Hand-over after the visit to a maker of small current transformers and chokes.

They wind toroidal coils by hand and can't keep up. They need a benchtop toroidal coil winder of the belt-head kind, run by one seated operator. We expect to sell 200 a year.

**The work**
- Ring cores 15 to 30 mm across and up to 12 mm high. The finished hole may be as small as 5 mm.
- Enamelled copper wire of 0.2 to 0.25 mm. The usual coil has 300 turns of 0.2 mm, about 12 m of wire, spread evenly round the whole core in either direction.
- At least 900 turns a minute, and 50 such coils an hour with handling.
- It stops by itself at the set count. The operator sets the wire's tension to suit the gauge.
- The enamel must not be scratched.

**The place**
- A bench space 750 mm wide and 800 mm deep, cables included, under a shelf 650 mm above the bench.
- No more than 65 kg, so that it can go on an ordinary bench.
- A dry indoor workshop with a 220 V, 50 Hz, 10 A socket.

**Use and safety**
- No hand lever may need more than 40 N, since it is worked all day.
- One emergency stop cuts every drive. Nothing may restart by itself after a stop or a power cut.

**Must fit their spares**
- Any stepping motor must have the NEMA 23 face: pilot 38.1 mm, four holes on a 47.14 mm square, shaft 8 mm.
- The emergency stop must be a 22 mm panel button.

**Our side**
We are a machine and sheet-metal shop. At this volume we won't pay for injection moulds, press dies or casting patterns. Fitters build each machine with hand tools, so sub-assemblies must be finished on the bench before they go together.

The designer's answer:

**What the brief fixes**

The 5 mm hole limits the ring that carries the wire. The 12 m of wire sets how much it must hold. At 900 turns a minute the ring, its rollers and the belt have to run together without wearing the wire. The 65 kg limit rules out a heavy base.

**1. A ring that passes the hole and holds the wire**

The shuttle ring is 90 bore, 96 outside and 2.8 wide. Over a 12 mm core its curve adds 12²/(8 × 46.5) = 0.4 to its 3 mm height, so it needs √(3.4² + 2.8²) = 4.4 mm. A 4 × 4 section would need over 5.6 and fail.

The groove is 1.6 wide and 2.2 deep, 3.5 mm². One lap stores π × 93.8 = 295 mm, so 12 m makes 41 laps. At 0.226 over the enamel they fill 41 × 0.226² = 2.1 mm², or 60%. A 70 bore ring would be 75% full, too much for wire that lies at random.

The ring is 100Cr6, split in a V and set to spring shut with about 10 N. A tongue keeps its ends in one plane.

**2. Rollers inside, belt outside**

Rollers outside the ring would interrupt the belt, so four grooved rollers run in its bore. Three are fixed. The fourth sits on a 7 mm crank that swings 40° to free the ring.

The belt's back wraps the rear of the ring by 180°. It closes the groove and presses the ring on to the fixed rollers. Driving by the belt alone would change the drive whenever the wire's tension is changed, so two rollers with polyurethane tyres drive as well.

- Ring: 3,000 × 18/20 × 60/36 × 20/90 = 1,000 rpm.
- Belt: 2,700 × 38 × 3 mm = 308 m/min. Its pitch line on the ring needs 2π × 48.85 × 1,000 = 307 m/min, so the two agree within 0.5%.

A 4 N wire pull at 48 mm is 0.19 N m at the ring and 0.064 N m at the motor, which is rated 0.95. The rest covers drag and quick starts.

**3. Stiff roller shafts**

Two bearings in the 19 mm head plate would stand 14 apart, with the ring 60 in front of them. The front one would carry 5.3 times the roller's load. Steel barrels that reach 40 out of the plate bring the bearings to 54 apart and the ring to 20 in front, a factor of 1.4. The barrels are bonded in, so no press fit closes their bearing seats.

The head gear is phenolic laminate between steel pinions, for quiet running at π × 60 mm × 2,700 rpm = 8.5 m/s. The motor hangs under the deck. On the head it would take the end of the input shaft, where the handwheel belongs.

**4. Tension by one spring**

The tension roller's arm floats on a spring that a knurled nut sets. The spring acts 38 mm from the pivot and the belt about 95, so the belt gets 0.4 of its pull. From 12 N to 12 + 11.5 × 2.8 = 44 N, that gives 5 to 18 N in the belt.

**5. Holding and turning the core**

Three rubber rollers grip the core, two on levers and one on a slider linked to them. They close to a 12 circle and open to 38. At full opening and with its nut tightest, the clamp spring pulls 145 N at 43 mm. The handles stand 176 from the pivots, so each needs 145 × 43/176 = 35 N.

Fixed gears can't follow rollers that move with the core's size and with the table. One NEMA 23 stepper under the deck therefore drives all three through four 20-tooth gears and telescopic jointed shafts. For 300 turns on a 30 core each step is 1.2° of core, or 3.6° of roller. Two dovetail slides with 5 mm travel each way centre the hole on the ring.

**6. A wire path that spares the enamel**

Wire runs from a felt brake over a measuring wheel of 200 mm a turn, with a pulse every 50 mm. It then turns round two ceramic-grooved rollers with a 12 root. There 0.25 wire bends by 0.25/12.25 = 2%; smaller rollers would strain it more. Between them it passes freely through a 2 mm hole in the cutter's anvil. It is sheared at the outlet, so the supply stays threaded.

At the ring, a polished stainless plate with a 20° ramp and a felt cap hold the slack loop.

**7. Deck as lid**

The steel deck is 6.35 thick, about 11 kg, and carries every mechanism. A 19 mm deck would add 23 kg and break the mass limit. It closes a welded cabinet of 1.9 sheet, 480 × 560. Two screwed covers give access to plugs and terminals.

**8. Stop circuit**

The 22 mm stop button opens a self-holding contactor, which cuts both motor drives. Only the reset button closes it again.

**Making, at 200 a year**

- Cabinet, brackets, panels: laser-cut, bent and welded where needed, and most of them coated or plated. Bend radius is one thickness.
- Head plate, levers, links: cut from plate. Bores that must align are machined in one set-up.
- Slides, pedestal, shelf: milled from bar or plate.
- Shafts, studs, barrels, acetal wheels: turned; the bearing journals are ground.
- Gears: hobbed from turned blanks.
- Ring: turned, split by wire, hardened with its ends lapped, ground and polished.
- Roller sleeves and tyres: polyurethane, cast or moulded with simple moulds.
- Pulley guard: nylon powder, since its slots follow the belt and need no mould.

**Bought**

Motors, drivers, 24 V supply, contactor, switches, displays, sensors, belts, bearings, bushes, jointed shafts, springs, guide rollers, knobs, feet, connectors, fasteners.

**Assembly**

1. Build clamp, slides and core drive on the bench.
2. Bond the barrels into the head plate. Fit bearings, shafts, gears, guide plate and idlers, then ring, release roller and belt.
3. Build feed and cutter on the shelf, slide the anvil up to the blade, and screw the shelf on.
4. Build the console. Weld, coat and wire the cabinet from above.
5. Bolt core drive, table, head and motor to the deck; fit and guard the motor belt.
6. Lower the deck, fit the console, connect through the openings, test earth and insulation, and fit the covers.

**Check against the brief**

- Cores 15 to 30, 12 high: met; the clamp closes to 12 and opens to 38.
- Hole 5 mm: to be tested. The ring needs 4.4, which leaves 0.3 a side for the wire and for centring.
- 300 turns of 0.2: met, groove 60% full. The same length of 0.25 wire would overfill it in practice, so such coils must be shorter; what length the buyer needs in 0.25 must be asked before release.
- Spread round the whole core, both ways: met; the core rollers turn endlessly. How evenly, since they can slip on the wound wire, is to be tested.
- 900 turns a minute: met, 1,000.
- 50 coils an hour: to be tested. Winding takes 18 s and loading 41 laps at 200 rpm 12 s, which leaves 42 s for handling.
- Stop at the count, tension for each gauge, unmarked enamel: to be tested.
- Space: width met, about 715 with the console swung out; height met as drawn, 580 without the hood; whether the hood, shut and lifted, stays under the shelf at 650 is to be worked out. Depth is about 765 with cable loops and the console in mid-swing; with it swung back, the loops are to be tested. The spool of wire stands apart and needs its own place, so with the spool the space is not met. Before release, a holder on the rear of the deck must bring it inside the 750 × 800; where it clears the cables is to be worked out.
- 65 kg: 55 estimated without hood, spool holder and spool, to be weighed with them.
- Socket: met, 450 W is about 2 A.
- Levers: to be tested; the clamp works out at 35 N without friction. The forces at the release and cutter levers have still to be worked out.
- One seated operator: to be tested, with the reach to core, levers and console.
- No restart: met by the circuit.
- Stop: not met if the contactor welds, since the circuit has one channel and no safety relay. Before release, a safety relay with manual reset and two monitored contactors in series must take over; the rail is too full for them, so their place is to be worked out.
- Spares: met, NEMA 23 face and 22.3 hole.
- No hard tooling, sub-assemblies finished on the bench: met.

The main weakness is that the ring runs in the open, because the operator must link cores by hand. It slips on its rollers when caught, but that is no guard. Before release, a hinged clear hood over ring, rollers and belt must be added, with a safety switch that cuts both drives when it is lifted. That happens after loading and after winding, 2 × 50 = 100 times an hour; the head driver's maker must confirm that it bears this, or one with a safe torque off input must replace it. How fast the ring then stops, and how much of the 42 s for handling the hood and the reset take, are to be tested. The model still lacks the hood and its safety switch, the spool holder, and the safety relay with its two monitored contactors.

design.py (build123d, millimetres) builds the pieces and their assembly, and ends with product, the parts list, where each made piece names the folder of its shop programs. Its other words: bodies: what moves as one, the first standing still; joins: how the copies of a body hold; joints: a tree, each at 0 in the pose drawn; stops: copies that meet at the end of a range; loops: pins that close a linkage; couples: gears, screws, belts and cables; followers: pushed along until they touch; springs: their two ends; order: each copy with the way it comes from, and how far; show: about six seconds of the product at work; yearly: how many are made in a year; spec: the ratings, loads, sizes and flows of such a product; drives: what moves each axis; tools: tool points with their payload; harnesses: wires and cables with their ends, holds and runs, cut to length. Part 1 of 9:

FILE: design.py
"""Benchtop toroidal coil winder with a belt head."""
import math
from functools import cache

from build123d import *


def polar(length, angle, start=(0, 0)):
    return (start[0] + length * math.cos(math.radians(angle)), start[1] + length * math.sin(math.radians(angle)))


def heading(start, end):
    return math.degrees(math.atan2(end[1] - start[1], end[0] - start[0]))


def span(size, middle=0):
    return (middle - size / 2, middle + size / 2)


def grid(xs, ys):
    return [(x, y) for y in ys for x in xs]


def meshed(turn, teeth, other_teeth, toward):
    """Where a tooth of the other gear points, if it lies at the angle `toward` from a gear with a tooth at `turn`."""
    return toward + 180 + 180 / other_teeth - (turn - toward) * teeth / other_teeth


# ---------------------------------------------------------------- stock, fits and fasteners
GAUGE_16, GAUGE_14, GAUGE_13, GAUGE_12, GAUGE_11, GAUGE_10 = 1.52, 1.9, 2.28, 2.66, 3.04, 3.42
FLAT_5, FLAT_6, FLAT_8, FLAT_10, FLAT_13, FLAT_19 = 4.76, 6.35, 7.94, 9.53, 12.7, 19.05
BRIGHT_6, BRIGHT_8, BRIGHT_10, BRIGHT_13, BRIGHT_14 = 6.35, 7.94, 9.53, 12.7, 14.29  # drawn round bar
PRESS, SEAT_PRESS, PIN_PRESS, PLASTIC_PRESS = 0.03, 0.015, 0.02, 0.06  # interference of spigots, bearings, dowels, and in plastics
BOND_GAP, BARREL_SEATS = 0.03, (0.01, -0.01)  # play of a spigot that is bonded in; a barrel's sliding and its tight bearing seat
PLAY, END_PLAY, GLUE_GAP, EDGE = 0.04, 0.1, 0.1, 0.3
OVERSIZE = 0.03  # of a reamed hole that a thread of its own size must pass
CLEAR = {3: 3.4, 4: 4.5, 5: 5.5, 6: 6.6, 8: 9, 10: 11}
PITCH = {3: 0.5, 4: 0.7, 5: 0.8, 6: 1, 8: 1.25, 10: 1.5}
SNUG = {4: 4.3, 5: 5.2, 6: 6.1}  # holes that a screw locates
COUNTERBORE = {4: 7.5, 5: 9.5, 8: 15}
CORE_HOLE = {3: 2.5, 4: 3.3, 5: 4.2, 6: 5, 8: 6.8, 10: 8.5}
RELIEF = {4: (2.9, 1.6), 5: (3.7, 2), 6: (4.4, 2), 8: (6, 3), 10: (7.7, 3.8)}  # DIN 76 B: diameter, width
THREAD_START = {4: 0.5, 5: 0.6, 6: 0.7, 8: 0.9, 10: 1}  # chamfer to below the root
POINT = 0.3  # height of a drill's point, in diameters
CAP_HEAD = {3: (5.5, 2.5), 4: (7, 3), 5: (8.5, 4), 6: (10, 5), 8: (13, 6)}  # ISO 4762: head, key
SMALL_KEY = {3: 2, 4: 2.5, 5: 3, 6: 4}  # ISO 7380 and ISO 10642
NUT = {3: (5.5, 2.4), 4: (7, 3.2), 5: (8, 4.7), 6: (10, 5.2), 8: (13, 6.8), 10: (16, 8.4)}  # ISO 4032: flats, height
LOCK_NUT_H = {6: 7, 10: 11.4}  # ISO 7040
WASHER = {4: (4.3, 9, 0.8), 5: (5.3, 10, 1), 6: (6.4, 12, 1.6), 8: (8.4, 16, 1.6), 10: (10.5, 20, 2)}  # ISO 7089
WAVE_T = 0.5  # DIN 137
LOCK_WASHER = (5.1, 9.2, 1.2)  # DIN 127 B
CLINCH = {3: (4.2, 6.3, 1.5), 4: (5.4, 7.9, 2), 5: (6.4, 8.7, 2), 6: (8.7, 11, 4)}  # hole, body, height
STANDOFF = {3: 4.2, 4: 7.1}
BEARING = {686: (6, 8.2, 13, 5), 688: (8, 10.6, 16, 5), 6900: (10, 13.8, 22, 6)}  # bore, inner ring, outside, width
PRELOAD_WASHER = {688: (12, 15.8, 1), 6900: (16, 21.8, 1)}  # wave springs: bore, outside, fitted height
KEYWAY = {2: (1.2, 1), 3: (1.8, 1.4), 5: (3, 2.3)}  # DIN 6885: depth in the shaft, in the hub

# ---------------------------------------------------------------- cabinet
WIDTH, DEPTH, FRONT_H, FOOT_H = 480, 560, 142, 30
LEAN, SLOPE = 2, 8
SHEET = GAUGE_14
SILL = 40  # flanges under the front and rear walls
FLOOR_LAP = 8
FEET = grid((-222, 222), (20, DEPTH - 20))
FOOT_D, FOOT_SOLE_D, FOOT_SEAT = 28, 22, 9
BROW = polar(FRONT_H, 90 - LEAN, (0, FOOT_H))  # y, z of the front top edge
REAR_TOP = BROW[1] + (DEPTH - BROW[0]) * math.tan(math.radians(SLOPE))
DECK_W, DECK_Y, DECK_T = 406, (2, 560), FLAT_6
DECK_SCREWS = grid((-186, 186), (18, 544))
HATCH_W, HATCH_Y = 344, (30, 538)  # opening under the deck
COVER_T, COVER_LAP = GAUGE_16, 14  # two screwed service covers
SIDE_HATCH_Y, REAR_HATCH_X, HATCH_SILL, SIDE_HATCH_BROW, REAR_HATCH_TOP = (130, 490), (-130, 105), 56, 22, 195  # under them, in the left and the rear wall
DECK_GLANDS = [(-41, 527), (-65, 437)]  # screwed in from below
GLAND_D, GLAND_PITCH, GLAND_BORE, GLAND_SEAL = 12, 1.5, 6.5, (16, 22)  # M12 x 1.5

# front panel: x, and height along the leaning front
WINDOW_W, WINDOW_H, WINDOW_Z = 412, 107, 70
FRAME_RIM, FRAME_LAND = 10, 14
PANEL_T, PANEL_SUNK, PANEL_GAP = GAUGE_14, GAUGE_11, 0.8
PANEL_SCREWS = grid((-199, 199), (WINDOW_Z - 46.5, WINDOW_Z + 46.5)) + [(0, WINDOW_Z - 46.5)]
LOW_ROW, HIGH_ROW = 49, 92
DIAL_X, TOGGLE_X, MAINS_X = (-23, 43), 97, 168
STOP_AT, ROCKER_AT = (-171, 53), (MAINS_X, HIGH_ROW)
BUTTONS = grid((-108, -67, MAINS_X), (LOW_ROW,))
METERS, DIALS, TOGGLES = grid(DIAL_X, (HIGH_ROW,)), grid(DIAL_X, (LOW_ROW,)), grid((TOGGLE_X,), (HIGH_ROW, LOW_ROW))
STOP_HOLE, BUTTON_HOLE, TOGGLE_HOLE, POT_HOLE = 22.3, 16.2, 12.2, 8.3  # 22 and 16 mm devices to IEC 60947-5-1
BUTTON_BEZEL, BUTTON_CAP, BUTTON_TRAVEL = (24, 18, 7), (20, 15, 9.5), 2
BUTTON_LUGS, BUTTON_DEEP, METER_LUGS, METER_DEEP = (-4, 0, 4), 33, (-5, 0, 5), 20
METER_BEZEL, METER_BODY = (33, 19, 1), (31, 17, 14)
PANEL_NUT_H, TOGGLE_SETBACK, DIAL_LIFT = 2.5, 6, 8.5

# rear wall: x to the left, and height
INLET_AT = (150, 90)
SOCKETS = grid((-190, -158), (108, 62))  # three for the console, then the lamp's
SOCKET_PINS = [("Panel", 7), ("Drive", 8), ("Sensor", 4), ("Lamp", 2)]  # no plug fits another's socket
SOCKET_HOLE, PLUG_L = 16.2, 40  # GX16
FUSE_AT, FUSE_HOLE = (-220, 85), 12.2  # holder of the 24 V controls' fuse
LAMP_CLIPS, LAMP_CLIP_TURNS = [(-114, 231), (-220, 143)], (-80, -120)
PANEL_CLIP, PANEL_CLIP_TURN = (-222, 233), 150

# electrics
FLOOR_Z = FOOT_H + SHEET
TRAY_X, TRAY_Y, TRAY_LIFT = (-168, 168), (110, 510), 10
FLOOR_TOP, TRAY_TOP = FLOOR_Z + SHEET, FLOOR_Z + TRAY_LIFT + SHEET
TRAY_SCREWS = grid((-155, 155), (120, 500))
EARTH_AT, DECK_EARTH, LUG_T = (-120, 519), (-31.5, 379), 0.8  # the stud in the floor, the screw under the deck, a ring lug
PANEL_EARTH, WELD_STUD = (133, 70), (11, 1.5, 10)  # welded to the panel's back: flange, its height, length of the thread
SUPPLY_AT = (-95, 280)
STEP_DRIVER_AT, STEP_DRIVER, STEP_DRIVER_HOLES = (-80, 185), (118, 76, 34), grid((-55, 55), (0,))
MOTOR_DRIVER_AT, MOTOR_DRIVER, MOTOR_DRIVER_HOLES = (-85, 430), (160, 100, 55), grid((-75, 75), (-42, 42))
DRIVER_SOLE, DRIVER_STRIP_Z, DRIVER_EARTH, DRIVER_EARTH_H = 3, 18, (74, 7), 10
RAIL_AT, RAIL_L, RAIL_HOLES = (85, 365), 240, (-112, 112)  # EN 60715 rail 35 x 7.5
RAIL_ROW = ["stop", *3 * ["PE"], *2 * ["L1"], *2 * ["N1"], "breaker", "contactor", "relay", *3 * ["+24V"], *3 * ["0V"], *3 * ["TURN"], *3 * ["LENGTH"], "PE", "stop"]  # from the rear
RAIL_SEAT, RAIL_GAP, RAIL_START = 2, 0.1, 102
DUCT_W, DUCT_H, DUCT_WALL, DUCT_BEAD, DUCT_SLOT = 25, 40, 1.2, 0.6, (8, 12.5)  # slots: width, pitch
DUCT_X, DUCT_Y, CROSS_DUCT_Y, DUCT_SCREW_IN = (15, 155), (140, 490), 215, 20
TIE_MOUNT, TIE_RISE = (19, 4.5), 8  # side and height of a mount; a bundle's middle above its sole
PANEL_TIES, SIDE_TIES, REAR_TIES = grid((-125, -30, 20, 85), (85,)), grid((195,), (442, 296, 150)), grid((-40, 100), (499,))  # on the floor, on the floor, on the plate
FEED_TIE = (-58, 174)  # on the stepper driver
HALL_TIE = (-68, 314)  # on the supply
SENSOR_TIES = grid(DUCT_X[:1], (335, 465))  # on the left duct's cover

# From here on, places are on the deck: x from its middle, y up the slope, z from its top face.
# ---------------------------------------------------------------- shuttle and core
RING_X, RING = -15, (286, 136)  # the ring's plane, and y, z of its centre
RING_BORE, RING_OD, RING_W = 90, 96, 2.8
RING_GROOVE_W, RING_GROOVE_DEPTH, RING_ROUND, RING_ANCHOR_D = 1.6, 2.2, 0.28, 0.8
RING_JOINT, RING_JOINT_AT, RING_SET = 0.02, 330, 11  # seam and place of the V joint; so far the ends would run past each other if they could
TONGUE_ENDS, TONGUE_PLAY, TONGUE_ROOM = (-7.5, 4.5), 0.02, 0.5  # centres of the tongue's round ends, from the V's point; room before its nose
RING_LIFT, RING_OUT = 3.3, 8.9  # the ring is pushed back to clear the rollers' rims, then to the right to pass the idlers
CORE_AT = (RING_X, RING[0] - (RING_BORE + RING_OD) / 4)
CORE_OD, CORE_H = 30, 12  # the core that the clamp is set for
CORE_SEAT = RING[1] - CORE_H / 2
GRIP_D, GRIP_COLLAR_D, GRIP_Z, GRIP_PIN = 10, 13, (122, 142), 5
GRIP_ANGLES = (270, 30, 150)  # front, right, left
GRIP_R = (CORE_OD + GRIP_D) / 2
GRIPS = [polar(GRIP_R, a, CORE_AT) for a in GRIP_ANGLES]

# ---------------------------------------------------------------- cross slide
TABLE = (2, 120)
HAT_H, HAT_W, HAT_SPAN, HAT_L, HAT_T = 25, 114, 186, 108, GAUGE_10
HAT_SCREWS, HAT_DOWELS, HAT_DOWEL = grid((-83, 83), (-43, 43)), [(83, 17), (-83, -17)], 4
SLIDE, SLIDE_TRAVEL = 96, 5
SADDLE_Z, TOP_SLIDE_Z, CLAMP_Z = 50, 68, 86
DOVETAIL_W, DOVETAIL_H, DOVETAIL_ANGLE, DOVETAIL_RELIEF = 50, 7, 60, 0.3
DOVETAIL_IN = DOVETAIL_H / math.tan(math.radians(DOVETAIL_ANGLE))
GIB_W, GIB_DIMPLE, GIB_SCREWS, GIB_SCREW_L = 4, 4.2, (-30, 0, 30), 20
GIB_SEAT = DOVETAIL_W / 2 + 0.5  # floor of the gib's dimples, from the middle
OIL_X, OIL_Y, OIL_Z, OIL_DROP = GIB_W / 2, 18, 12.5, 2.5  # in a way's frame: a gallery runs from the oiler to a hole over the way
OIL_GROOVE_W, OIL_GROOVE_DEPTH, OIL_GROOVE_SPAN, OIL_GROOVE_END = 3.2, 0.5, 38, -17
CHANNEL_W, CHANNEL_R, LEAD_NUT_D, LEAD_SPIGOT, LEAD_SPIGOT_L = 16, 5, 15, 8, 6
LEAD_D, LEAD_SHANK, LEAD_L = 8, 10, 42
COLLAR_D, COLLAR_L, COLLAR_GROOVE = 14, 8, (6, 3.15)  # its set screw stands in a groove of the lead screw
COLLAR_AT = -COLLAR_L / 2 - END_PLAY
LEAD_NUT_AT = SLIDE / 2 - END_PLAY - COLLAR_L - SLIDE_TRAVEL - LEAD_NUT_D / 2  # from the middle
CHANNEL_END = LEAD_NUT_AT - LEAD_NUT_D / 2 - SLIDE_TRAVEL
Y_SCREW_Z, X_SCREW_Z = 43, 76
Y_NUT_SEAT, Y_CHANNEL_Z, X_CHANNEL_Z = SADDLE_Z + DOVETAIL_H + DOVETAIL_RELIEF, Y_SCREW_Z - CHANNEL_W / 2, X_SCREW_Z + COLLAR_D / 2 + 0.5
END_PLATE_T = FLAT_5
Y_PLATE_SCREWS, X_PLATE_SCREWS = grid((-29, 29), (-5,)), grid((-35, 35), (-2,)) + grid((-18, 18), (4.5,))  # from the screw's axis
BASE_SCREWS = grid((-35, 35), (-30, 30))
KNOB_OUT, KNOB_HUB, KNOB_HUB_L, KNOB_L, KNOB_BORE_L = 60, 18, 14, 30, 14
KNOB_D, KNOB_CORE, KNOB_LOBE, KNOB_DIMPLE = 60, 45, 12, 4.5

# ---------------------------------------------------------------- core clamp: x from the ring's plane
LEVER_Z = CLAMP_Z + FLAT_10 + PLAY
TAIL_Z, LEVER_TOP = LEVER_Z + FLAT_13, LEVER_Z + FLAT_19
LINK_Z = TAIL_Z - END_PLAY - FLAT_6
LEVER_W, TAIL_W, ARM_W, LINK_W = 16, 18, 13, 16
PIVOT, HUB_Y = (57, 122), (97, 172)
LINK_PIN, TAIL_END, HANDLE_AT, MID_PIN = (64, 66), (77, 20), (48, -54), (0, 32)
ARM_END = (GRIPS[1][0] - RING_X, GRIPS[1][1])
LINK_L, HANDLE_ARM_L = math.dist(MID_PIN, LINK_PIN), math.dist(TAIL_END, HANDLE_AT)
HANDLE_D, HANDLE_L = 12, 60
POST_D, LEVER_BUSH, LINK_BUSH_D = 10, (12, 8), 9  # each lever runs dry on two lined bushes, ISO 3547
TOP_PLATE_W, TOP_PLATE_Y, TOP_PLATE_Z = 127, (94, 172), 118
CLAMP_BASE_W, CLAMP_BASE_Y = 130, (100, 172)
CLAMP_SCREWS, CLAMP_SCREW_SUNK = grid((-20, 30), (108, 138)), 7
SLIDER_Y, SLIDER_TAB, SLIDER_SCREWS = 82, 6, (93, 101)
GUIDE_W, GUIDE_Y, GUIDE_SCREWS = 34, (122, 156), grid((-11.7, 11.7), (148,))
CLAMP_OPEN, CLAMP_SHUT = 2, 3.9  # degrees of a lever: to a circle of 38, and of 12
SLIDER_OPEN, SLIDER_SHUT = 3.75, 9
PULL_AT, PULL_ROD_X, PULL_SPRING = (165, 110), (42, 72), (7.4, 11)  # y, z of the closing spring between the levers, its studs, its bore and outside
PULL_NUT_D, PULL_NUT_L, PULL_NUT_NECK, PULL_NUT_RECESS, PULL_EYE_D, PULL_EYE_IN = 28, 9, 4, 13, 3, 3
PULL_ROD_L, PULL_NUT_X, PULL_TAKE_UP = PULL_ROD_X[1] - PULL_ROD_X[0], PIVOT[0] + LEVER_W / 2, 3.5  # the nut draws the stud until the spring's hook meets the lever
PULL_LET_OFF = PULL_ROD_X[1] - PULL_NUT_X + 0.5
SLIDER_DIP, SLIDER_DIP_Z = (146, 177), PULL_AT[1] - PULL_SPRING[1] / 2 - 0.7  # the spring crosses the slider here, all through their travel

# ---------------------------------------------------------------- core drive
SPINDLE_D, SPINDLE_BUSH = 6, (10, 10)
CARDAN_D, CARDAN_Z, CARDAN_HUB, CARDAN_BORE_L, CARDAN_SLIP = 12, (21, LEVER_Z - 18.1), 18, 9, 5
FEED_TEETH, FEED_FACE, FEED_HUB = 20, 8, 7
CASE_D, CASE_H, CASE_ROOF, CASE_POCKET = 96, 35, 16, 72
REGISTER_D, REGISTER_DEPTH, STEPPER_FLANGE = 76, 2.5, 3  # the stepper plate's spigot keeps the pinion midway between the gears
GREASE_R, GREASE_ANGLE, GREASE_HOLE = GRIP_R / 2, 210, 3  # grease falls on the pinion's teeth
GREASE_AT = polar(GREASE_R, GREASE_ANGLE, CORE_AT)
CASE_SCREWS = [polar(42, a) for a in (90, 210, 330)]
CASE_Z = -DECK_T - CASE_H
FEED_GEAR_Z = -DECK_T - CASE_ROOF - END_PLAY
STEPPER_Z = CASE_Z - STEPPER_FLANGE

# ---------------------------------------------------------------- winding head: places are y, z
PLATE_R, PLATE_T = -73, FLAT_19
PLATE_L = PLATE_R - PLATE_T
PEDESTAL_X, PEDESTAL_Y, PEDESTAL_SOLE, PEDESTAL_FACE, PEDESTAL_H = (PLATE_L, -24), (346, 412), 6, -40, 52
PEDESTAL_SCREWS, PEDESTAL_BOLTS = grid((-31.5,), (354, 404)), grid((-57,), (358, 400))  # x, y
PEDESTAL_BEVEL = 3
PEDESTAL_DOWEL, PEDESTAL_DOWEL_IN, PEDESTAL_DOWELS = (5, 12), 7, [(-67, 352), (-46, 406)]
PLATE_BOLTS, PLATE_BOLT_SUNK = [(358, 38), (379, 20), (400, 38)], 8.5
SHELF_TOP, SHELF_T, SHELF_Y, CHEEK_X, CHEEK_H, CHEEK_T = 236, FLAT_8, (287, 434), 0, 49, FLAT_5
SHELF_Z = SHELF_TOP - SHELF_T
PLATE_FRONT, PLATE_REAR, PLATE_TOP, PLATE_STEP = 250, 490, 260, 338
PLATE_OUTLINE = [(PLATE_FRONT, 60), (300, 56), (PEDESTAL_Y[0], PEDESTAL_SOLE), (430, PEDESTAL_SOLE), (PLATE_REAR, 70), (PLATE_REAR, 195), (SHELF_Y[1], SHELF_Z),
                 (PLATE_STEP, SHELF_Z), (PLATE_STEP, PLATE_TOP - 4), (PLATE_FRONT, PLATE_TOP)]
SLING_AT, SLING_TAP = ((PLATE_L + PLATE_R) / 2, 274), 16  # takes an M8 eye bolt, DIN 580; the sling's other leg goes round the console's post
SHELF_SCREWS = grid(((PLATE_L + PLATE_R) / 2,), (350, 385, 420))  # x, y
BACK_T = FLAT_8  # the wall that closes the cover at the rear
HEAD_BACK_SCREWS = grid((-51, -15), (SHELF_Y[1] - BACK_T / 2,))  # x, y
POST_TAIL, FLATS_L = {5: 10, 8: 15}, 6  # threaded ends in the head plate, spanner flats
CHEEK_SCREW, CHEEK_POST = grid((293,), (SHELF_TOP - SHELF_T / 2, 203))
ROLLER_D, ROLLER_RIM, ROLLER_W, RELEASE_ROLLER_D = 20, 1, 14, 16
TRACK_W, TYRE_BORE, TYRE_SQUEEZE = RING_W + END_PLAY, 16, 0.2  # a tyre is bonded into each driven roller's track
ROLLER_FACE, ROLLER_LAND, ROLLER_RAMP = 2.6, 0.2, 1.9  # each turn sweeps over the rollers' right faces, which are low cones
ROLLER_SETBACK, IDLER_LIP = 5, (12.6, 0.5)  # the free rollers' bearings lie behind the track; a plastic idler snaps over its bearings: bore, ramp
ROLLER_R = (RING_BORE - ROLLER_D) / 2
DRIVE_ANGLE, DRIVE_SPREAD = 38, 35
DRIVEN = [polar(ROLLER_R, DRIVE_ANGLE + s * DRIVE_SPREAD, RING) for s in (1, -1)]
LOW_ROLLER_ANGLE = -62  # the three fixed rollers lie within 135 degrees, so that only the release roller keeps the ring on them
LOW_ROLLER, RING_SHIFT = polar(ROLLER_R, LOW_ROLLER_ANGLE, RING), polar(RING_LIFT, (DRIVE_ANGLE + DRIVE_SPREAD + LOW_ROLLER_ANGLE) / 2)
RING_LIFTED, GUIDE_STUD = (RING[0] + RING_SHIFT[0], RING[1] + RING_SHIFT[1]), (270, 105)
RELEASE_ROLLER = polar((RING_BORE - RELEASE_ROLLER_D) / 2, 146, RING)
CRANK, CRANK_ANGLE, RELEASE_SWING = 7, 199, 40
RELEASE = polar(-CRANK, CRANK_ANGLE, RELEASE_ROLLER)
MODULE, GEAR_TEETH, PINION_TEETH, GEAR_FACE, GEAR_BOSS, BACKLASH = 1, 60, 36, 8, 1, 0.1
GEAR_SPAN = MODULE * (GEAR_TEETH + PINION_TEETH) / 2
INPUT = polar(polar(ROLLER_R, DRIVE_SPREAD)[0] + math.sqrt(GEAR_SPAN ** 2 - polar(ROLLER_R, DRIVE_SPREAD)[1] ** 2), DRIVE_ANGLE, RING)
PINION_TURNS = [meshed(0, GEAR_TEETH, PINION_TEETH, heading(INPUT, p)) for p in DRIVEN]
GEAR_X = PLATE_L - GEAR_BOSS - GEAR_FACE  # outer face of the gears
BARREL_L, ROLLER_BARREL, INPUT_BARREL = 40, (24, 20), (30, 26)  # outside, spigot
BARREL_X = PLATE_R + BARREL_L
ROLLER_KEY, INPUT_KEY, END_WASHER, SHAFT_SHORT = 2, 3, (12, 2.5), 0.2  # a shaft ends short of its hubs, so that its screws clamp them
STUD_D, STUD_TAIL, STUD_REACH, STUD_SPIGOT, STUD_CAP = 8, 8, 14, 6, (15, 13)
STUD_THREAD = (PLATE_L - STUD_TAIL - RING_X, PLATE_R + STUD_REACH - RING_X)  # from the bearings' mid-plane
ARM_X = RING_X - 9  # face of the tension arm
FREE_ROLLER_X, CRANK_X = RING_X - ROLLER_SETBACK, ARM_X - ROLLER_SETBACK
TOP_IDLER, TOP_IDLER_D, TOP_IDLER_CORE, TOP_IDLER_W = (260, 201), 36, 31, 19
LOW_IDLER, LOW_IDLER_D = (281, 74), 20
STUDS = (TOP_IDLER, LOW_ROLLER, LOW_IDLER, GUIDE_STUD)  # screwed through the head plate until wheels and guide plate line up, then locked
TENSION_L, TENSION_CLAMP_L, TENSION_ANGLE, TENSION_SWING, TENSION_D = 98, 57, -5, 5, 26
TENSIONER, TENSION_CLAMP = polar(TENSION_L, TENSION_ANGLE, LOW_IDLER), polar(TENSION_CLAMP_L, TENSION_ANGLE, LOW_IDLER)
TENSION_KNOB_X, TENSION_STUD, TENSION_STUD_END, TENSION_FLOAT = (-8, 18), 8, 28, 0.2  # the knob is drawn eased; tightened, it holds the arm back while the shuttle is changed
TENSION_BUSH, TENSION_EYE, TENSION_LUG_W, TENSION_EYE_D = (STUD_D + 0.03, 12, 20), (84, -31), 8, 3  # the arm's pivot, and its lug for the belt spring
BELT_EYE = polar(math.hypot(*TENSION_EYE), heading((0, 0), TENSION_EYE) + TENSION_ANGLE, LOW_IDLER)
BELT_POST, BELT_POST_FLATS, BELT_POST_HEAD, BELT_SPRING, BELT_TAKE_UP = (ARM_X - FLAT_5 / 2, 294), 11, 14, (7.2, 10), 7  # x, y of the post for that spring's stud and nut
BELT_STUD_END = PULL_ROD_X[1] - PULL_NUT_X + BELT_POST_FLATS / 2 - PULL_ROD_L  # from the post, forward
BELT_LUG_EDGE = BELT_POST[1] - BELT_EYE[0] + TENSION_LUG_W / 2
RELEASE_BARREL, RELEASE_COLLAR_D, RELEASE_COLLAR_L = (24, 37), 25, 12
PLUNGER, DETENT_R, DETENT_ANGLES, DETENT_HOLE = (4, 9, 2.5), 9.4, (30, 150), 2  # thread, length and ball of the two plungers that hold the lever open
PLUNGERS, DETENTS = [[polar(DETENT_R, a - swing) for a in DETENT_ANGLES] for swing in (0, RELEASE_SWING)]
RELEASE_D, RELEASE_JOURNAL, RELEASE_SPIGOT, RELEASE_SPIGOT_L, CRANK_DISC = 8, 11, 14, 9, (23, 6)
RELEASE_HUB, RELEASE_HUB_BORE_L, RELEASE_SCREW_AT, RELEASE_ROD_AT = (27, 31), 18, 13, 20
RELEASE_HUB_X = PLATE_L - RELEASE_COLLAR_L - END_PLAY
RELEASE_ROD_ANGLE, RELEASE_ROD_LEAN, RELEASE_ROD, LEVER_D, LEVER_THREAD = 156, 30, (7, 46), 6, 8
STOP_PIN_D, STOP_PIN_R, STOP_SLOT_DEPTH, LEVER_SPOT_FACE = 3, 9.5, 4.5, 7
LEVER_SPRING, CUTTER_SPRING, PINCH_SPRING, SPRING_LEG = (5.6, 1.2, 8.5), (5.6, 1.6, 11), (4.3, 0.8, 6.5), 2.5  # mean radius, wire, length of the pocket
LEVER_SPRING_ROOM, PINCH_SPRING_ROOM, LEVER_LEG_HOLE, PINCH_LEG_HOLE, LEG_HOLE_L = 13.5, 10.5, 1.3, 1, 3
CUTTER_SPRING_ROOM, CUTTER_SPRING_BOSS, CUTTER_LEG_HOLE, CUTTER_STOP_R = 15, 8.5, 1.7, 10.2
BALL_KNOB = {25: (22.5, 11), 32: (29, 12)}  # DIN 319 C: height, thread depth
GUIDE_PLATE_X, GUIDE_PLATE_D, GUIDE_POSTS = RING_X + ROLLER_FACE + END_PLAY, 87, [(272, 136), (295, 126)]
GUIDE_T, GUIDE_SCREW_L, GUIDE_SCREW_SUNK, GUIDE_TAP = FLAT_10, 70, 5, 6  # it is screwed from behind, so that its face is unbroken
GUIDE_BACK, GUIDE_POST_BORE, GUIDE_STUD_NOSE = GUIDE_PLATE_X - GUIDE_T, 5.5, 10
GUIDE_LEAD, GUIDE_BEVEL, SIGHT_HOLE = 3, 1, 6  # bevel of rim and front edge, and of all other edges; the turn sensor looks into the hole
RAMP_START, RAMP_HEADING, RAMP_ANGLE = 116, -45, 20  # the ramp at the lower front corner; its top edge points at the core, as the wire does
CORE_NOTCH = (263, 147)  # the plates keep behind and above this corner
LOOP_PLATE_X, LOOP_PLATE_T = -7, FLAT_8
FELT_AT, FELT_T, FELT_SQUEEZE = RING, 2, 0.1  # it fills the room between the rollers, and bears on the guide plate
SHOE_D, SHOE_FACE, SHOE_ANGLE, SHOE_ROUND, FELT_SEAT = 42, 33, 15, 1, GUIDE_PLATE_X - FELT_SQUEEZE + FELT_T
LOOP_OUTLINE = [(266, 175), (243, 156), (243, CORE_NOTCH[1]), CORE_NOTCH, (CORE_NOTCH[0], 118), (294, 118), (300, 152)]
LOOP_BOSS_D, LOOP_BOSS_L, LOOP_TRAVEL = 22, 13, (-0.6, 17)
LOOP_PIN_L = 12  # this pin in the rod meets the eye post before the loop plate can reach the sensor's bracket

# belts: pitch, width, pitch line to land, tooth height, pitch line to back
HTD_3M, HTD_5M = (3, 6, 0.38, 1.17, 0.85), (5, 9, 0.57, 2.06, 1.17)
BELT_TEETH, INPUT_TEETH, MOTOR_TEETH, BELT_PULLEY_W, BELT_PULLEY_HUB = 38, 20, 18, 7.5, 20
PULLEY_FACE, PULLEY_FLANGE, PULLEY_BOSS = 11, 1.2, 1.6
PULLEY_L = PULLEY_BOSS + 2 * PULLEY_FLANGE + PULLEY_FACE
MOTOR_BELT_X = GEAR_X - PULLEY_BOSS - PULLEY_FLANGE - PULLEY_FACE / 2
MOTOR = polar(252.5, -82, INPUT)  # for a belt of 600
MOTOR_X, MOTOR_SIDE, MOTOR_L, MOTOR_SPIGOT, MOTOR_SHAFT, MOTOR_TAKE_UP = -96, 80, 115, 70, (14, 30), (-2, 8)  # it slides up to let the belt over the flanges
MOTOR_HOLES, MOTOR_WINDOW_H = [polar(45, a) for a in (45, 135, 225, 315)], 56
MOTOR_OUTLET, MOTOR_OUTLET_Z, MOTOR_LEADS = (8, 24, 20), MOTOR_L - 18, [(-5, -6), (0, 6), (5, -6)]  # the Hall, power and earth leads leave it apart
MOTOR_RPM, MOTOR_NM = 3000, 0.95
HANDWHEEL_D, HANDWHEEL_L = 44, 15
GUARD_X, GUARD_Y, GUARD_TOP, GUARD_NOTCHES = -121, (274.7, 400), 217, (5.5, 10.5)
GUARD_KNEE = (-102, GUARD_Y[0]), (GUARD_X, GUARD_Y[0] + 30)
GUARD_GUSSET = [(GUARD_Y[0] + GAUGE_16, 1), (PEDESTAL_Y[0], 1), (298, 55), (GUARD_Y[0] + GAUGE_16, 57)]
GUARD_POSTS = [(388, 195), (322, 40)]
PULLEY_GUARD, PULLEY_GUARD_BORE, PULLEY_GUARD_WALL, PULLEY_GUARD_X = polar(1.5, DRIVE_ANGLE, INPUT), 40.5, 2, -5.5  # set off from the pulley, to clear the shuttle
PULLEY_GUARD_SCREWS, PULLEY_GUARD_EAR, BELT_SLOT = [polar(28, a, PULLEY_GUARD) for a in (45, 270)], (11, 3), 4.5
PLATE_CLIPS, CLIP_LEAN, CLIP_TAP = [(408, 220), (438, 140), (468, 60)], 20, 7  # hold the length sensor's cable
PEDESTAL_CLIP, PEDESTAL_CLIP_TURN = (-48, 27), 105  # holds the turn sensor's conduit: x, z

# support bar, with the loop plate's rod, the turn sensor and the lamp
BAR, BAR_D, BAR_HOLE, BAR_END = (382, 165), BRIGHT_13, 12.8, 102
ROD_D, ROD_HOLE, ROD_ENDS, ROD_ANGLE = BRIGHT_8, 8, (-2, 206), 53
ROD_START = (LOOP_PLATE_X + LOOP_PLATE_T + 7, RING[0] + 5)  # x, y
SWIVEL = polar((BAR[0] - 14 - ROD_START[1]) / math.sin(math.radians(ROD_ANGLE)), ROD_ANGLE, ROD_START)  # x, y
SWIVEL_X, SWIVEL_Y, SWIVEL_LOCK_X, BLOCK_H = (57, 88), (-23, 11), 82, 21
EYE_D, EYE_Z, THUMB_D, THUMB_THREAD = 18, 124, 28, 10
SENSOR_ROD_X, SENSOR_ROD, SENSOR_ROD_DROP, SENSOR_ROD_RISE = 17, (-62, 74), 14, 8
SENSOR_ROD_D, SENSOR_ROD_HOLE = BRIGHT_6, 6.5
SENSOR_CLAMP_W, BAR_COLLAR_X = 23, (-11, 4)
TURN_SENSOR_L, TURN_SENSOR_OUT = 22, 18  # its face stands 9 off the guide plate, so that the shuttle passes between them
TURN_SENSOR_AT, TURN_SENSOR_KNEE, TURN_SENSOR_SCREW = (-105, -30.5), (-87, -30.5), -56  # along the sensor rod, and square to it
LAMP_SCREW, LAMP_KNEE, LAMP_BEND, LAMP_OUT, LAMP_Z, LAMP_TAB = (368, 165), (SWIVEL_X[1], 357), 45, 15, 146, 18
LAMP_D, LAMP_L, LAMP_NOSE, LAMP_TAIL, LAMP_NUT = 12, 15, 5, 3, (17, 4)  # the nut: across flats, height

# ---------------------------------------------------------------- wire feed and cutter
# The wire's way: eyelet, drag felts, over the measuring wheel, round the pinch roller, round the first guide roller, straight through the anvil's nose and past the blade,
# round the second guide roller, over the guide pulley, and down the right side of the loading guide into the shuttle's groove.
GUIDE_PULLEY, GUIDE_PULLEY_X, GUIDE_PULLEY_D, GUIDE_PULLEY_V = (267, 231), -49, 35, (11, 3.5)  # its groove takes wire that runs up to 27 degrees askew
KEEPER_D, KEEPER_L, KEEPER_TAIL, KEEPER_GAP = BRIGHT_8, 30, 25, 0.1  # the gap is set with a feeler
KEEPER = polar((GUIDE_PULLEY_D + KEEPER_D) / 2 + KEEPER_GAP, 113, GUIDE_PULLEY)
LOADER, LOADER_D, LOADER_HOLE, LOADER_BEND, LOADER_ANGLE, LOADER_L = (255.5, 179), 3, 3.1, 5, 230, 30  # the loading guide's foot, and its finger
LOADER_X = (PLATE_L + 1, RING_X - LOADER_D / 2 - END_PLAY)
DRIVER_SLOT = (1, 0.8)  # width, depth
CUTTER_BASE, CUTTER_BASE_D, CUTTER_BASE_H = (-47.5, 313), 50, 9  # x, y
CUTTER, CUTTER_FACE, CUTTER_SWING = (306, 258), -53, 28
CUTTER_BLOCK_X, CUTTER_BLOCK_Y, ANVIL_Z = -72, (293, 328), 268
CUTTER_SCREWS, ANVIL_SCREWS = [(-60, 296.5), (-62.5, 321)], grid((-68,), (300, 323))  # x, y
ANVIL_X, ANVIL_Y, ANVIL_NOSE, ANVIL_THROAT = -84, (295, 330), (-31, 286.5), 317  # x, y of the nose's free corner; the nose reaches round behind the lever
WIRE_AT, SHEAR_HOLE, SHEAR_MOUTH = (290, ANVIL_Z + FLAT_6 / 2), 2, 0.8  # y, z of the wire in the nose
SHEAVE_D, SHEAVE_ROOT, SHEAVE_W, SHEAVE_HUB = 16, 12, 5, (3, 5, 6)  # the two guide rollers; bore, outside and length of their inner rings
SHEAVE_X, SHEAVE_TILT, BEAK = -57, 42, 4.5  # the second leans toward the guide pulley, on a beak of the cutter block
GUIDE_PIN, GUIDE_PIN_D, GUIDE_PIN_SPIGOT = (-13, WIRE_AT[0] + SHEAVE_ROOT / 2), 5.5, 5  # x, y
CUTTER_SHIM = (8.1, 14, 0.3)  # chosen at assembly, so that hub and blade have no shake; the anvil is then slid up to the blade and screwed tight
CUTTER_HUB, CUTTER_ROD_AT, CUTTER_ROD_L = (24, 13), (4.5, 8), 86.5  # the rod's foot: from the axis, and along it
CUTTER_NOTCH = 3  # depth of the hub's notch for the stop pin
BLADE_T, BLADE_L, BLADE_W, BLADE_ANGLE, BLADE_BEVEL, BLADE_LAND = GAUGE_12, 23, 8, 118, 45, 0.2
BLADE_X = CUTTER_FACE + CUTTER_HUB[1]
SHEAR_X = BLADE_X + BLADE_T
BLADE_PINS, BLADE_PIN, BLADE_PIN_OUT = [polar(8, a) for a in (345, 145)], (3, 8), 2.4
SHOULDER = (8, 16, 6, 11, 13, 5.5)  # ISO 7379: shoulder and its length, thread and its length, head and its height
BRACKET_X, BRACKET_T, BRACKET_Z, BRACKET_POST_Y = -22, FLAT_8, 276, 352
WHEEL, WHEEL_X, WHEEL_D, WHEEL_W, WHEEL_GROOVE, WHEEL_HUB_D = (346, 307), -8.5, 68, 11, (200 / math.pi, 7), 30
WHEEL_COVE = (45, 6.35, 2)  # in its outer face: circle, radius, depth
WHEEL_BORE, WHEEL_TAIL, TARGET, TARGET_COUNT = 24, 24, (5, 8), 4  # a pulse for each 50 mm of wire
LENGTH_SENSOR_R, LENGTH_SENSOR_ANGLE = 27, 132
LENGTH_SENSOR = polar(LENGTH_SENSOR_R, LENGTH_SENSOR_ANGLE, WHEEL)
TARGETS = [polar(LENGTH_SENSOR_R, LENGTH_SENSOR_ANGLE + k * 360 / TARGET_COUNT) for k in range(TARGET_COUNT)]
BRAKE, BRAKE_D, BRAKE_FELT_T, BRAKE_CAP_L = (393, 287), 17, 3, 18
EYELET, EYELET_X, EYELET_OUT = (3, 6, 8, 5), -24, 22  # leads the wire from the spool to the drag felts: bore, shank, flange, length
EYELET_KNEE, EYELET_RISE, EYELET_BRACKET_W, EYELET_SCREWS = (SHELF_Y[1], 210), 35, 16, grid((EYELET_X,), (193, 202))
EYELET_PLAN = [polar(EYELET_OUT + EYELET_BRACKET_W / 2, EYELET_RISE, EYELET_KNEE), EYELET_KNEE, (SHELF_Y[1], EYELET_SCREWS[0][1] - 4.5)]
BRACKET_OUTLINE = [(306, BRACKET_Z), (402, BRACKET_Z), (402, 293), (358, 313), (338, 336), (319, 336), (319, 304), (306, 299)]
PINCH_PIVOT, PINCH_D, PINCH_SLEEVE, PINCH_LIFT = (320, 285), 16, (BRIGHT_14, 56), 15
PINCH_SHAFT, PINCH_SPIGOT, PINCH_SEAT, PINCH_BORE, PINCH_COLLAR = 6, 10, 5, 5.5, (12, 7)
PINCH = polar((WHEEL_GROOVE[0] + PINCH_D) / 2, 250, WHEEL)
PINCH_ANGLE, PINCH_L, PINCH_ARM_W, PINCH_TAIL = heading(PINCH_PIVOT, PINCH), math.dist(PINCH_PIVOT, PINCH), 10, 10
PINCH_STOP = polar((PINCH_ARM_W + STOP_PIN_D) / 2, PINCH_ANGLE - PINCH_LIFT + 90, polar(-PINCH_TAIL + 1, PINCH_ANGLE - PINCH_LIFT, PINCH_PIVOT))

# ---------------------------------------------------------------- console
CONSOLE_POST, CONSOLE_PIVOT = (156, 502), (322, 405)  # x, y
CONSOLE_ARM_Z, CONSOLE_ARM_W, CONSOLE_ARM_T, CONSOLE_BOSS = 27, 25, FLAT_10, (20, 13)
CONSOLE_ARM_L, CONSOLE_ARM_ANGLE = math.dist(CONSOLE_POST, CONSOLE_PIVOT), heading(CONSOLE_POST, CONSOLE_PIVOT)
ARM_SWING, CONSOLE_SWING = 20, 30  # each way
PIVOT_D, SWING_PIN_R, SWING_SLOT_DEPTH, SWING_PIN_OUT = 10, 7.5, 4.5, 4
ARM_PIN, ARM_PIN_R = (4, 16), 8.5
CONSOLE_W, CONSOLE_H, CONSOLE_D, CONSOLE_TILT, CONSOLE_YAW = 232, 148, 45, 19, 2
CONSOLE_HEEL = (-8, 17.5)  # y, z of the box's rear lower edge from the pivot's seat
CONSOLE_T, CONSOLE_END, CONSOLE_LIP = GAUGE_16, FLAT_8, 14
CASE_W = CONSOLE_W - 2 * CONSOLE_END
OVERLAY_W, OVERLAY_Y, OVERLAY_T = 210, (14, 143), 0.3
LONG_DISPLAY, LONG_DISPLAY_AT = (96, 22), (-39, 115)
SHORT_DISPLAY, SHORT_DISPLAYS, FIGURE_H = (32, 22), grid((-71, -7), (80,)), 14
KEY, KEY_COLUMNS, KEY_ROWS, MODE_COLUMNS = (12, 10.5), (-39, -24, -9, 6), (30, 42.5, 55), (-85, -67)
KEYS = grid(KEY_COLUMNS, KEY_ROWS) + grid(MODE_COLUMNS, KEY_ROWS[::2])
RED_KEYS = grid((*MODE_COLUMNS, KEY_COLUMNS[-1]), KEY_ROWS[::2])  # four modes, clear and enter
GREEN_KEYS = [at for at in KEYS if at not in RED_KEYS]  # the ten figures
BOARD, BOARD_R, BOARD_DEPTH, BOARD_T, BOARD_HOLE = (204, 116), 2, 10, 1.6, 3.2
BOARD_SCREWS = grid((-97, 97), (CONSOLE_H / 2 - 53, CONSOLE_H / 2 + 53)) + grid((-53, 20), (48,))  # the last two stand beside the keys
SOUND_HOLES, SOUND_HOLE_D = grid((70, 76, 82, 88), (7.5,)), 3  # under the buzzer: x, depth behind the face
BACK_SCREWS = grid((-70, 70), (8, CONSOLE_H - 8))
END_SCREWS = grid((-(CONSOLE_W - CONSOLE_END) / 2, (CONSOLE_W - CONSOLE_END) / 2), (25, CONSOLE_H - 25))
TILT_SCREWS, TILT_W, TILT_H = grid((-14, 14), (28, 56)), 44, 66
CONSOLE_GLANDS = grid((-40, -64, -87), (36.25,))  # in line with the board's sockets, whose pins lie between two rows of keys
CONSOLE_NETS = {"Panel cable": ["+24V", "0V", "START", "STOP", "ARMED", "REVERSE", "MODE"],
                "Drive cable": ["+5V", "RUN", "BRAKE", "WIND", "STEP", "DIR", "READY", "FAULT"],
                "Sensor cable": ["+24V", "0V", "TURN", "LENGTH"]}

# ---------------------------------------------------------------- frames
DECK = Location((0, *BROW), (SLOPE, 0, 0)) * Pos(0, 0, DECK_T)
FRONT = Location((0, 0, FOOT_H), (90 - LEAN, 0, 0))  # z points out of the front wall
REAR = Plane((0, DEPTH, 0), x_dir=(-1, 0, 0), z_dir=(0, 1, 0)).location
FLIP = Rot(180, 0, 0)


def on(frame, at, z=0, turn=0):
    return frame * Location((*at, z), (0, 0, turn))


def up(at, z, turn=0):
    """On the deck, the piece's z upward."""
    return on(DECK, at, z, turn)


def right(x, at, turn=0):
    """On the head, the piece's z to the right, its x and y along the deck's y and z."""
    return on(DECK * Plane.YZ.location, at, x, turn)


def behind(y, at):
    """In the deck's frame, on a face that looks to the rear; at is x, z."""
    return Plane((at[0], y, at[1]), x_dir=(-1, 0, 0), z_dir=(0, 1, 0)).location


def along(start, way):
    return Plane(start, z_dir=way).location


def radial(z, reach, angle=90):
    """A set screw that points at the z axis, its top at `reach` from it."""
    return along((*polar(reach, angle), z), (*polar(1, angle), 0))


def shifted(spots, by):
    return [(x + by[0], y + by[1]) for x, y in spots]


WORLD = Location()
PANEL = FRONT * Pos(0, 0, -PANEL_SUNK)
RAIL = on(WORLD, RAIL_AT, TRAY_TOP, 90)
SLIDES, CLAMP = up(TABLE, 0), up((RING_X, 0), 0)
Y_END = Plane((0, -SLIDE / 2, Y_SCREW_Z), x_dir=(1, 0, 0), z_dir=(0, -1, 0)).location  # on the slides: where each lead screw comes out
X_END = Plane((SLIDE / 2, 0, X_SCREW_Z), x_dir=(0, 1, 0), z_dir=(1, 0, 0)).location
LEAD_ENDS = [SLIDES * Y_END, SLIDES * X_END]
WAYS = [on(SLIDES, (0, 0), SADDLE_Z), on(SLIDES, (0, 0), TOP_SLIDE_Z, 90)]
OILER_SEAT = along((OIL_X, SLIDE / 2, OIL_Z), (0, 1, 0))  # in a way's frame
RELEASE_SOCKET = Pos(0, 0, -RELEASE_ROD_AT) * Rot(0, 0, RELEASE_ROD_ANGLE) * Rot(0, 90 + RELEASE_ROD_LEAN, 0)  # on the release hub
LAMP = on(WORLD, LAMP_KNEE, LAMP_Z, LAMP_BEND) * on(Plane.YZ.location, (-LAMP_OUT, 0))  # on the deck; z points away from the core
EYELET_SEAT = Location((EYELET_X, *polar(EYELET_OUT, EYELET_RISE, EYELET_KNEE)), (EYELET_RISE + 180, 0, 0)) * Pos(0, 0, GAUGE_16)  # on the deck; z points at the spool
SHEAVES = [Pos(*GUIDE_PIN, WIRE_AT[1]), Location((SHEAVE_X, *WIRE_AT), (SHEAVE_TILT, 0, 0)) * Pos(0, -SHEAVE_ROOT / 2, 0)]  # on the deck
BEAK_SEAT = SHEAVES[1] * Pos(0, 0, -SHEAVE_HUB[2] / 2)
GUIDE_RAMP = on(WORLD, (CORE_NOTCH[0], RAMP_START), 0, RAMP_HEADING) * Rot(RAMP_ANGLE, 0, 0)  # on the guide plate
LOOP_ROD = DECK * Plane((*ROD_START, RING[1]), x_dir=(0, 0, 1), z_dir=(*polar(1, ROD_ANGLE), 0)).location
SENSOR_ARM = right(SENSOR_ROD_X, BAR, SENSOR_ROD_RISE)
SENSOR_AXIS = SENSOR_ARM * Pos(0, -SENSOR_ROD_DROP, 0)
CONSOLE_SEAT = up(CONSOLE_PIVOT, CONSOLE_ARM_Z + CONSOLE_ARM_T, CONSOLE_YAW)
CONSOLE_ON_SEAT = Location((0, *CONSOLE_HEEL), (90 - CONSOLE_TILT, 0, 0)) * Pos(0, 0, CONSOLE_D)
CONSOLE = CONSOLE_SEAT * CONSOLE_ON_SEAT  # origin at the middle of the face's lower edge, z out of the face

# ---------------------------------------------------------------- bought units
# emergency stop button, 22 mm; heights are from the panel's face
STOP_D, STOP_BODY_L, STOP_COLLAR, STOP_COLLAR_H = 22, 13, 33, 8
STOP_HEAD, STOP_HEAD_H, STOP_RISE, STOP_STEM, STOP_TRAVEL, STOP_ARROW_R = 40, 11, 24, 18, 4, 12
STOP_NUT, STOP_NUT_H, STOP_COUPLING, STOP_COUPLING_H = 29, 6, 29.5, 6
STOP_DEEP, STOP_BLOCK_W, STOP_BLOCK_L, STOP_MOUTH_Z = 47, 10, 38, -39  # its two contact blocks

# lit rocker switch 31 x 25
ROCKER_BEZEL, ROCKER_RIM, ROCKER_FACE, ROCKER_TILT = (31, 25), 3, (22, 16), 8
ROCKER_CUT_L, ROCKER_CUT_W, ROCKER_DEPTH, ROCKER_PANELS = 28.5, 22, 17, (0.8, 3)  # cut-out, depth, thinnest and thickest panel
ROCKER_TABS, ROCKER_TAB_L = [(x, y) for x in (0, 10) for y in span(11)], 9
TAB = (0.8, 6.3)  # push-on tabs, DIN 46244

# toggle switch M12; heights are from the top of its case
TOGGLE_D, TOGGLE_BUSH, TOGGLE_PIVOT, TOGGLE_BALL = 12, 12, 7.8, 8.6

TOGGLE_LEVER, TOGGLE_NECK, TOGGLE_TIP, TOGGLE_REST = 15, 3.6, 4.6, -13
TOGGLE_CASE, TOGGLE_H, TOGGLE_TABS, TOGGLE_TAB_L = (29, 17.5), 20, grid((-9.5, 0, 9.5), (0,)), 8

# potentiometer 24 mm; heights are from the panel's back
POT_BUSH, POT_BUSH_L, POT_SHAFT, POT_LEN, POT_NUT, POT_PANEL = 8, 8, 6, 20, 11, PANEL_T + WASHER[8][2]
POT_D, POT_DEPTH, POT_TAB_R, POT_LUGS = 24, 10, 11.5, grid((-7.5, 0, 7.5), (-21,))

# control knob
DIAL_D, DIAL_H, DIAL_TEETH = 12, 15, 28
DIAL_DEPTH, DIAL_HOLLOW, DIAL_SCREW, DIAL_SCREW_L, DIAL_SCREW_Z = 12, (9, 1.5), 3, 2.7, 5

# IEC 60320 C14 inlet with fuse
INLET_FLANGE, INLET_T, INLET_SCREWS, INLET_EAR = (31, 36), 3, grid((-20, 20), (0,)), 10
INLET_CUT, INLET_BEHIND, INLET_TAB_L = (27.5, 32), 24, 8
INLET_WELL, INLET_WELL_Y, INLET_PINS, INLET_FUSE_Y = 16.5, 5, [(-7, 3), (7, 3), (0, 7)], -10.2  # pins: live, neutral, earth

# panel fuse holder for 5 x 20
FUSE_BODY, FUSE_FLANGE, FUSE_CAP, FUSE_NUT, FUSE_TABS, FUSE_TAB_L = (12, 24), (15, 2.5), (12.5, 9), (14, 4), grid(span(7), (0,)), 8
# 24 V supply
PSU_L, PSU_W, PSU_H, PSU_SOLE, PSU_VENTS = 129, 97, 30, 1.5, (12, 9)
PSU_HOLES, PSU_NOTCH = [(58.5, 35), (-59.5, -43.5)], 10  # its sole is screwed down from above, at two corners
PSU_ENDS, PSU_PITCH, PSU_STEP, PSU_SEAT, PSU_BARRIER_T, PSU_BARRIER_H = 7, 9.5, 17, 17, 1.5, 25  # its row of screw terminals
PSU_SCREWS = [((PSU_L - PSU_STEP) / 2, 3 - PSU_W / 2 + (k + 0.5) * PSU_PITCH) for k in range(PSU_ENDS)]
PSU_STRIP_X, PSU_STRIP_Y, PSU_STRIP_L = (PSU_L / 2 - PSU_STEP, PSU_L / 2 - 2), PSU_SCREWS[PSU_ENDS // 2][1], PSU_ENDS * PSU_PITCH + PSU_BARRIER_T
PSU_COVER_T, PSU_BEAD = 1, (0.5, 2)  # the cover snaps over a bead on each outer barrier: reach, height

# rail devices: width along the rail, height across it, depth from its face, height of the front, depth of the shoulders, x and z of the wires' mouths
BREAKER = (35.6, 85, 68, 45, 44, ((8.9, 30), (-8.9, 30)))
CONTACTOR = (45, 58, 73, 35, 51, ((15, 30), (5, 30), (-5, 30), (-15, 30), (-5, 39), (-15, 39)))  # three poles, the coil, an auxiliary contact that makes and one that breaks
RELAY = (6.2, 90, 76, 60, 50, ((0, 14), (0, 22), (0, 30)))
TERMINAL = (5.2, 47.7, 42, 33.4, 31.5, ((0, 23),))
END_STOP = (8, 44, 30, 20, 22, ())
TERMINAL_BAR_W, TERMINAL_CAGE, TERMINAL_SCREW, EARTH_FOOT = 3.6, (2.6, 3), 3, (38, 5)  # the cage's opening; the foot's length and height
BRIDGE_PIN, BRIDGE_GRIP = (2.5, 8), (4, 3)

# NEMA 23 stepper motor
STEPPER_S, STEPPER_L, STEPPER_FRONT, STEPPER_REAR, STEPPER_CORNER = 56.4, 56, 5, 14, 4  # side, length, end caps, chamfer
STEPPER_P, STEPPER_HOLE, STEPPER_NOTCH, STEPPER_PILOT, STEPPER_PILOT_H = 47.14, 5.1, 9.6, 38.1, 1.6
STEPPER_D, STEPPER_SHAFT_L, STEPPER_FLAT, STEPPER_FLAT_L = 8, 21, 7.5, 15
STEPPER_WIRE, STEPPER_WIRE_Z, STEPPER_WIRE_L = 1.5, -47.6, 12
STEPPER_HOLES = grid(span(STEPPER_P), span(STEPPER_P))

# lubricators and cable clips
OILER, NIPPLE_THREAD, NIPPLE_FLATS = (5, 6), (6, 5.5), 9  # DIN 3410 F, DIN 71412 C: diameter, length
CLIP_W, CLIP_T, CLIP_GAP = 9.5, 1.2, 6  # the band of a P-clip, and from its screw to the cable
SENSOR_CABLE_D, LAMP_CABLE_D, CONSOLE_CABLE_D, CONDUIT_D = 3.2, 4.8, 6.2, 6.4


# ================================================================ features
def rod(d, z0, z1, *spots, mode=Mode.ADD):
    with Locations(*[(*at, (z0 + z1) / 2) for at in spots or [(0, 0)]]):
        Cylinder(d / 2, abs(z1 - z0), mode=mode)


def drill(d, z0, z1, *spots):
    rod(d, z0, z1, *spots, mode=Mode.SUBTRACT)


def drill_on(frame, d, z0, z1, *spots):
    with Locations(frame):
        drill(d, z0, z1, *spots)


def cross_drill(d, start, way, depth):
    drill_on(along(start, way), d, 0, depth)


def sink(points, face, floor, spots, frame):
    """Holes of one section, given as (diameter, depth) points from the level `face` toward the level `floor`."""
    tool = revolve(section((0, face), *[(d, face + math.copysign(depth, floor - face)) for d, depth in points]), Axis.Z, mode=Mode.PRIVATE)
    with Locations(*[on(frame, at) for at in spots or [(0, 0)]]):
        add(tool, mode=Mode.SUBTRACT)


def bored(d, face, floor, *spots, frame=WORLD, lead=EDGE):
    """A seat, or a plain or tapped through hole, with a lead-in at the face."""
    depth = abs(floor - face)
    sink([(d + 2 * lead, 0), (d, lead), (d, depth), (0, depth)], face, floor, spots, frame)
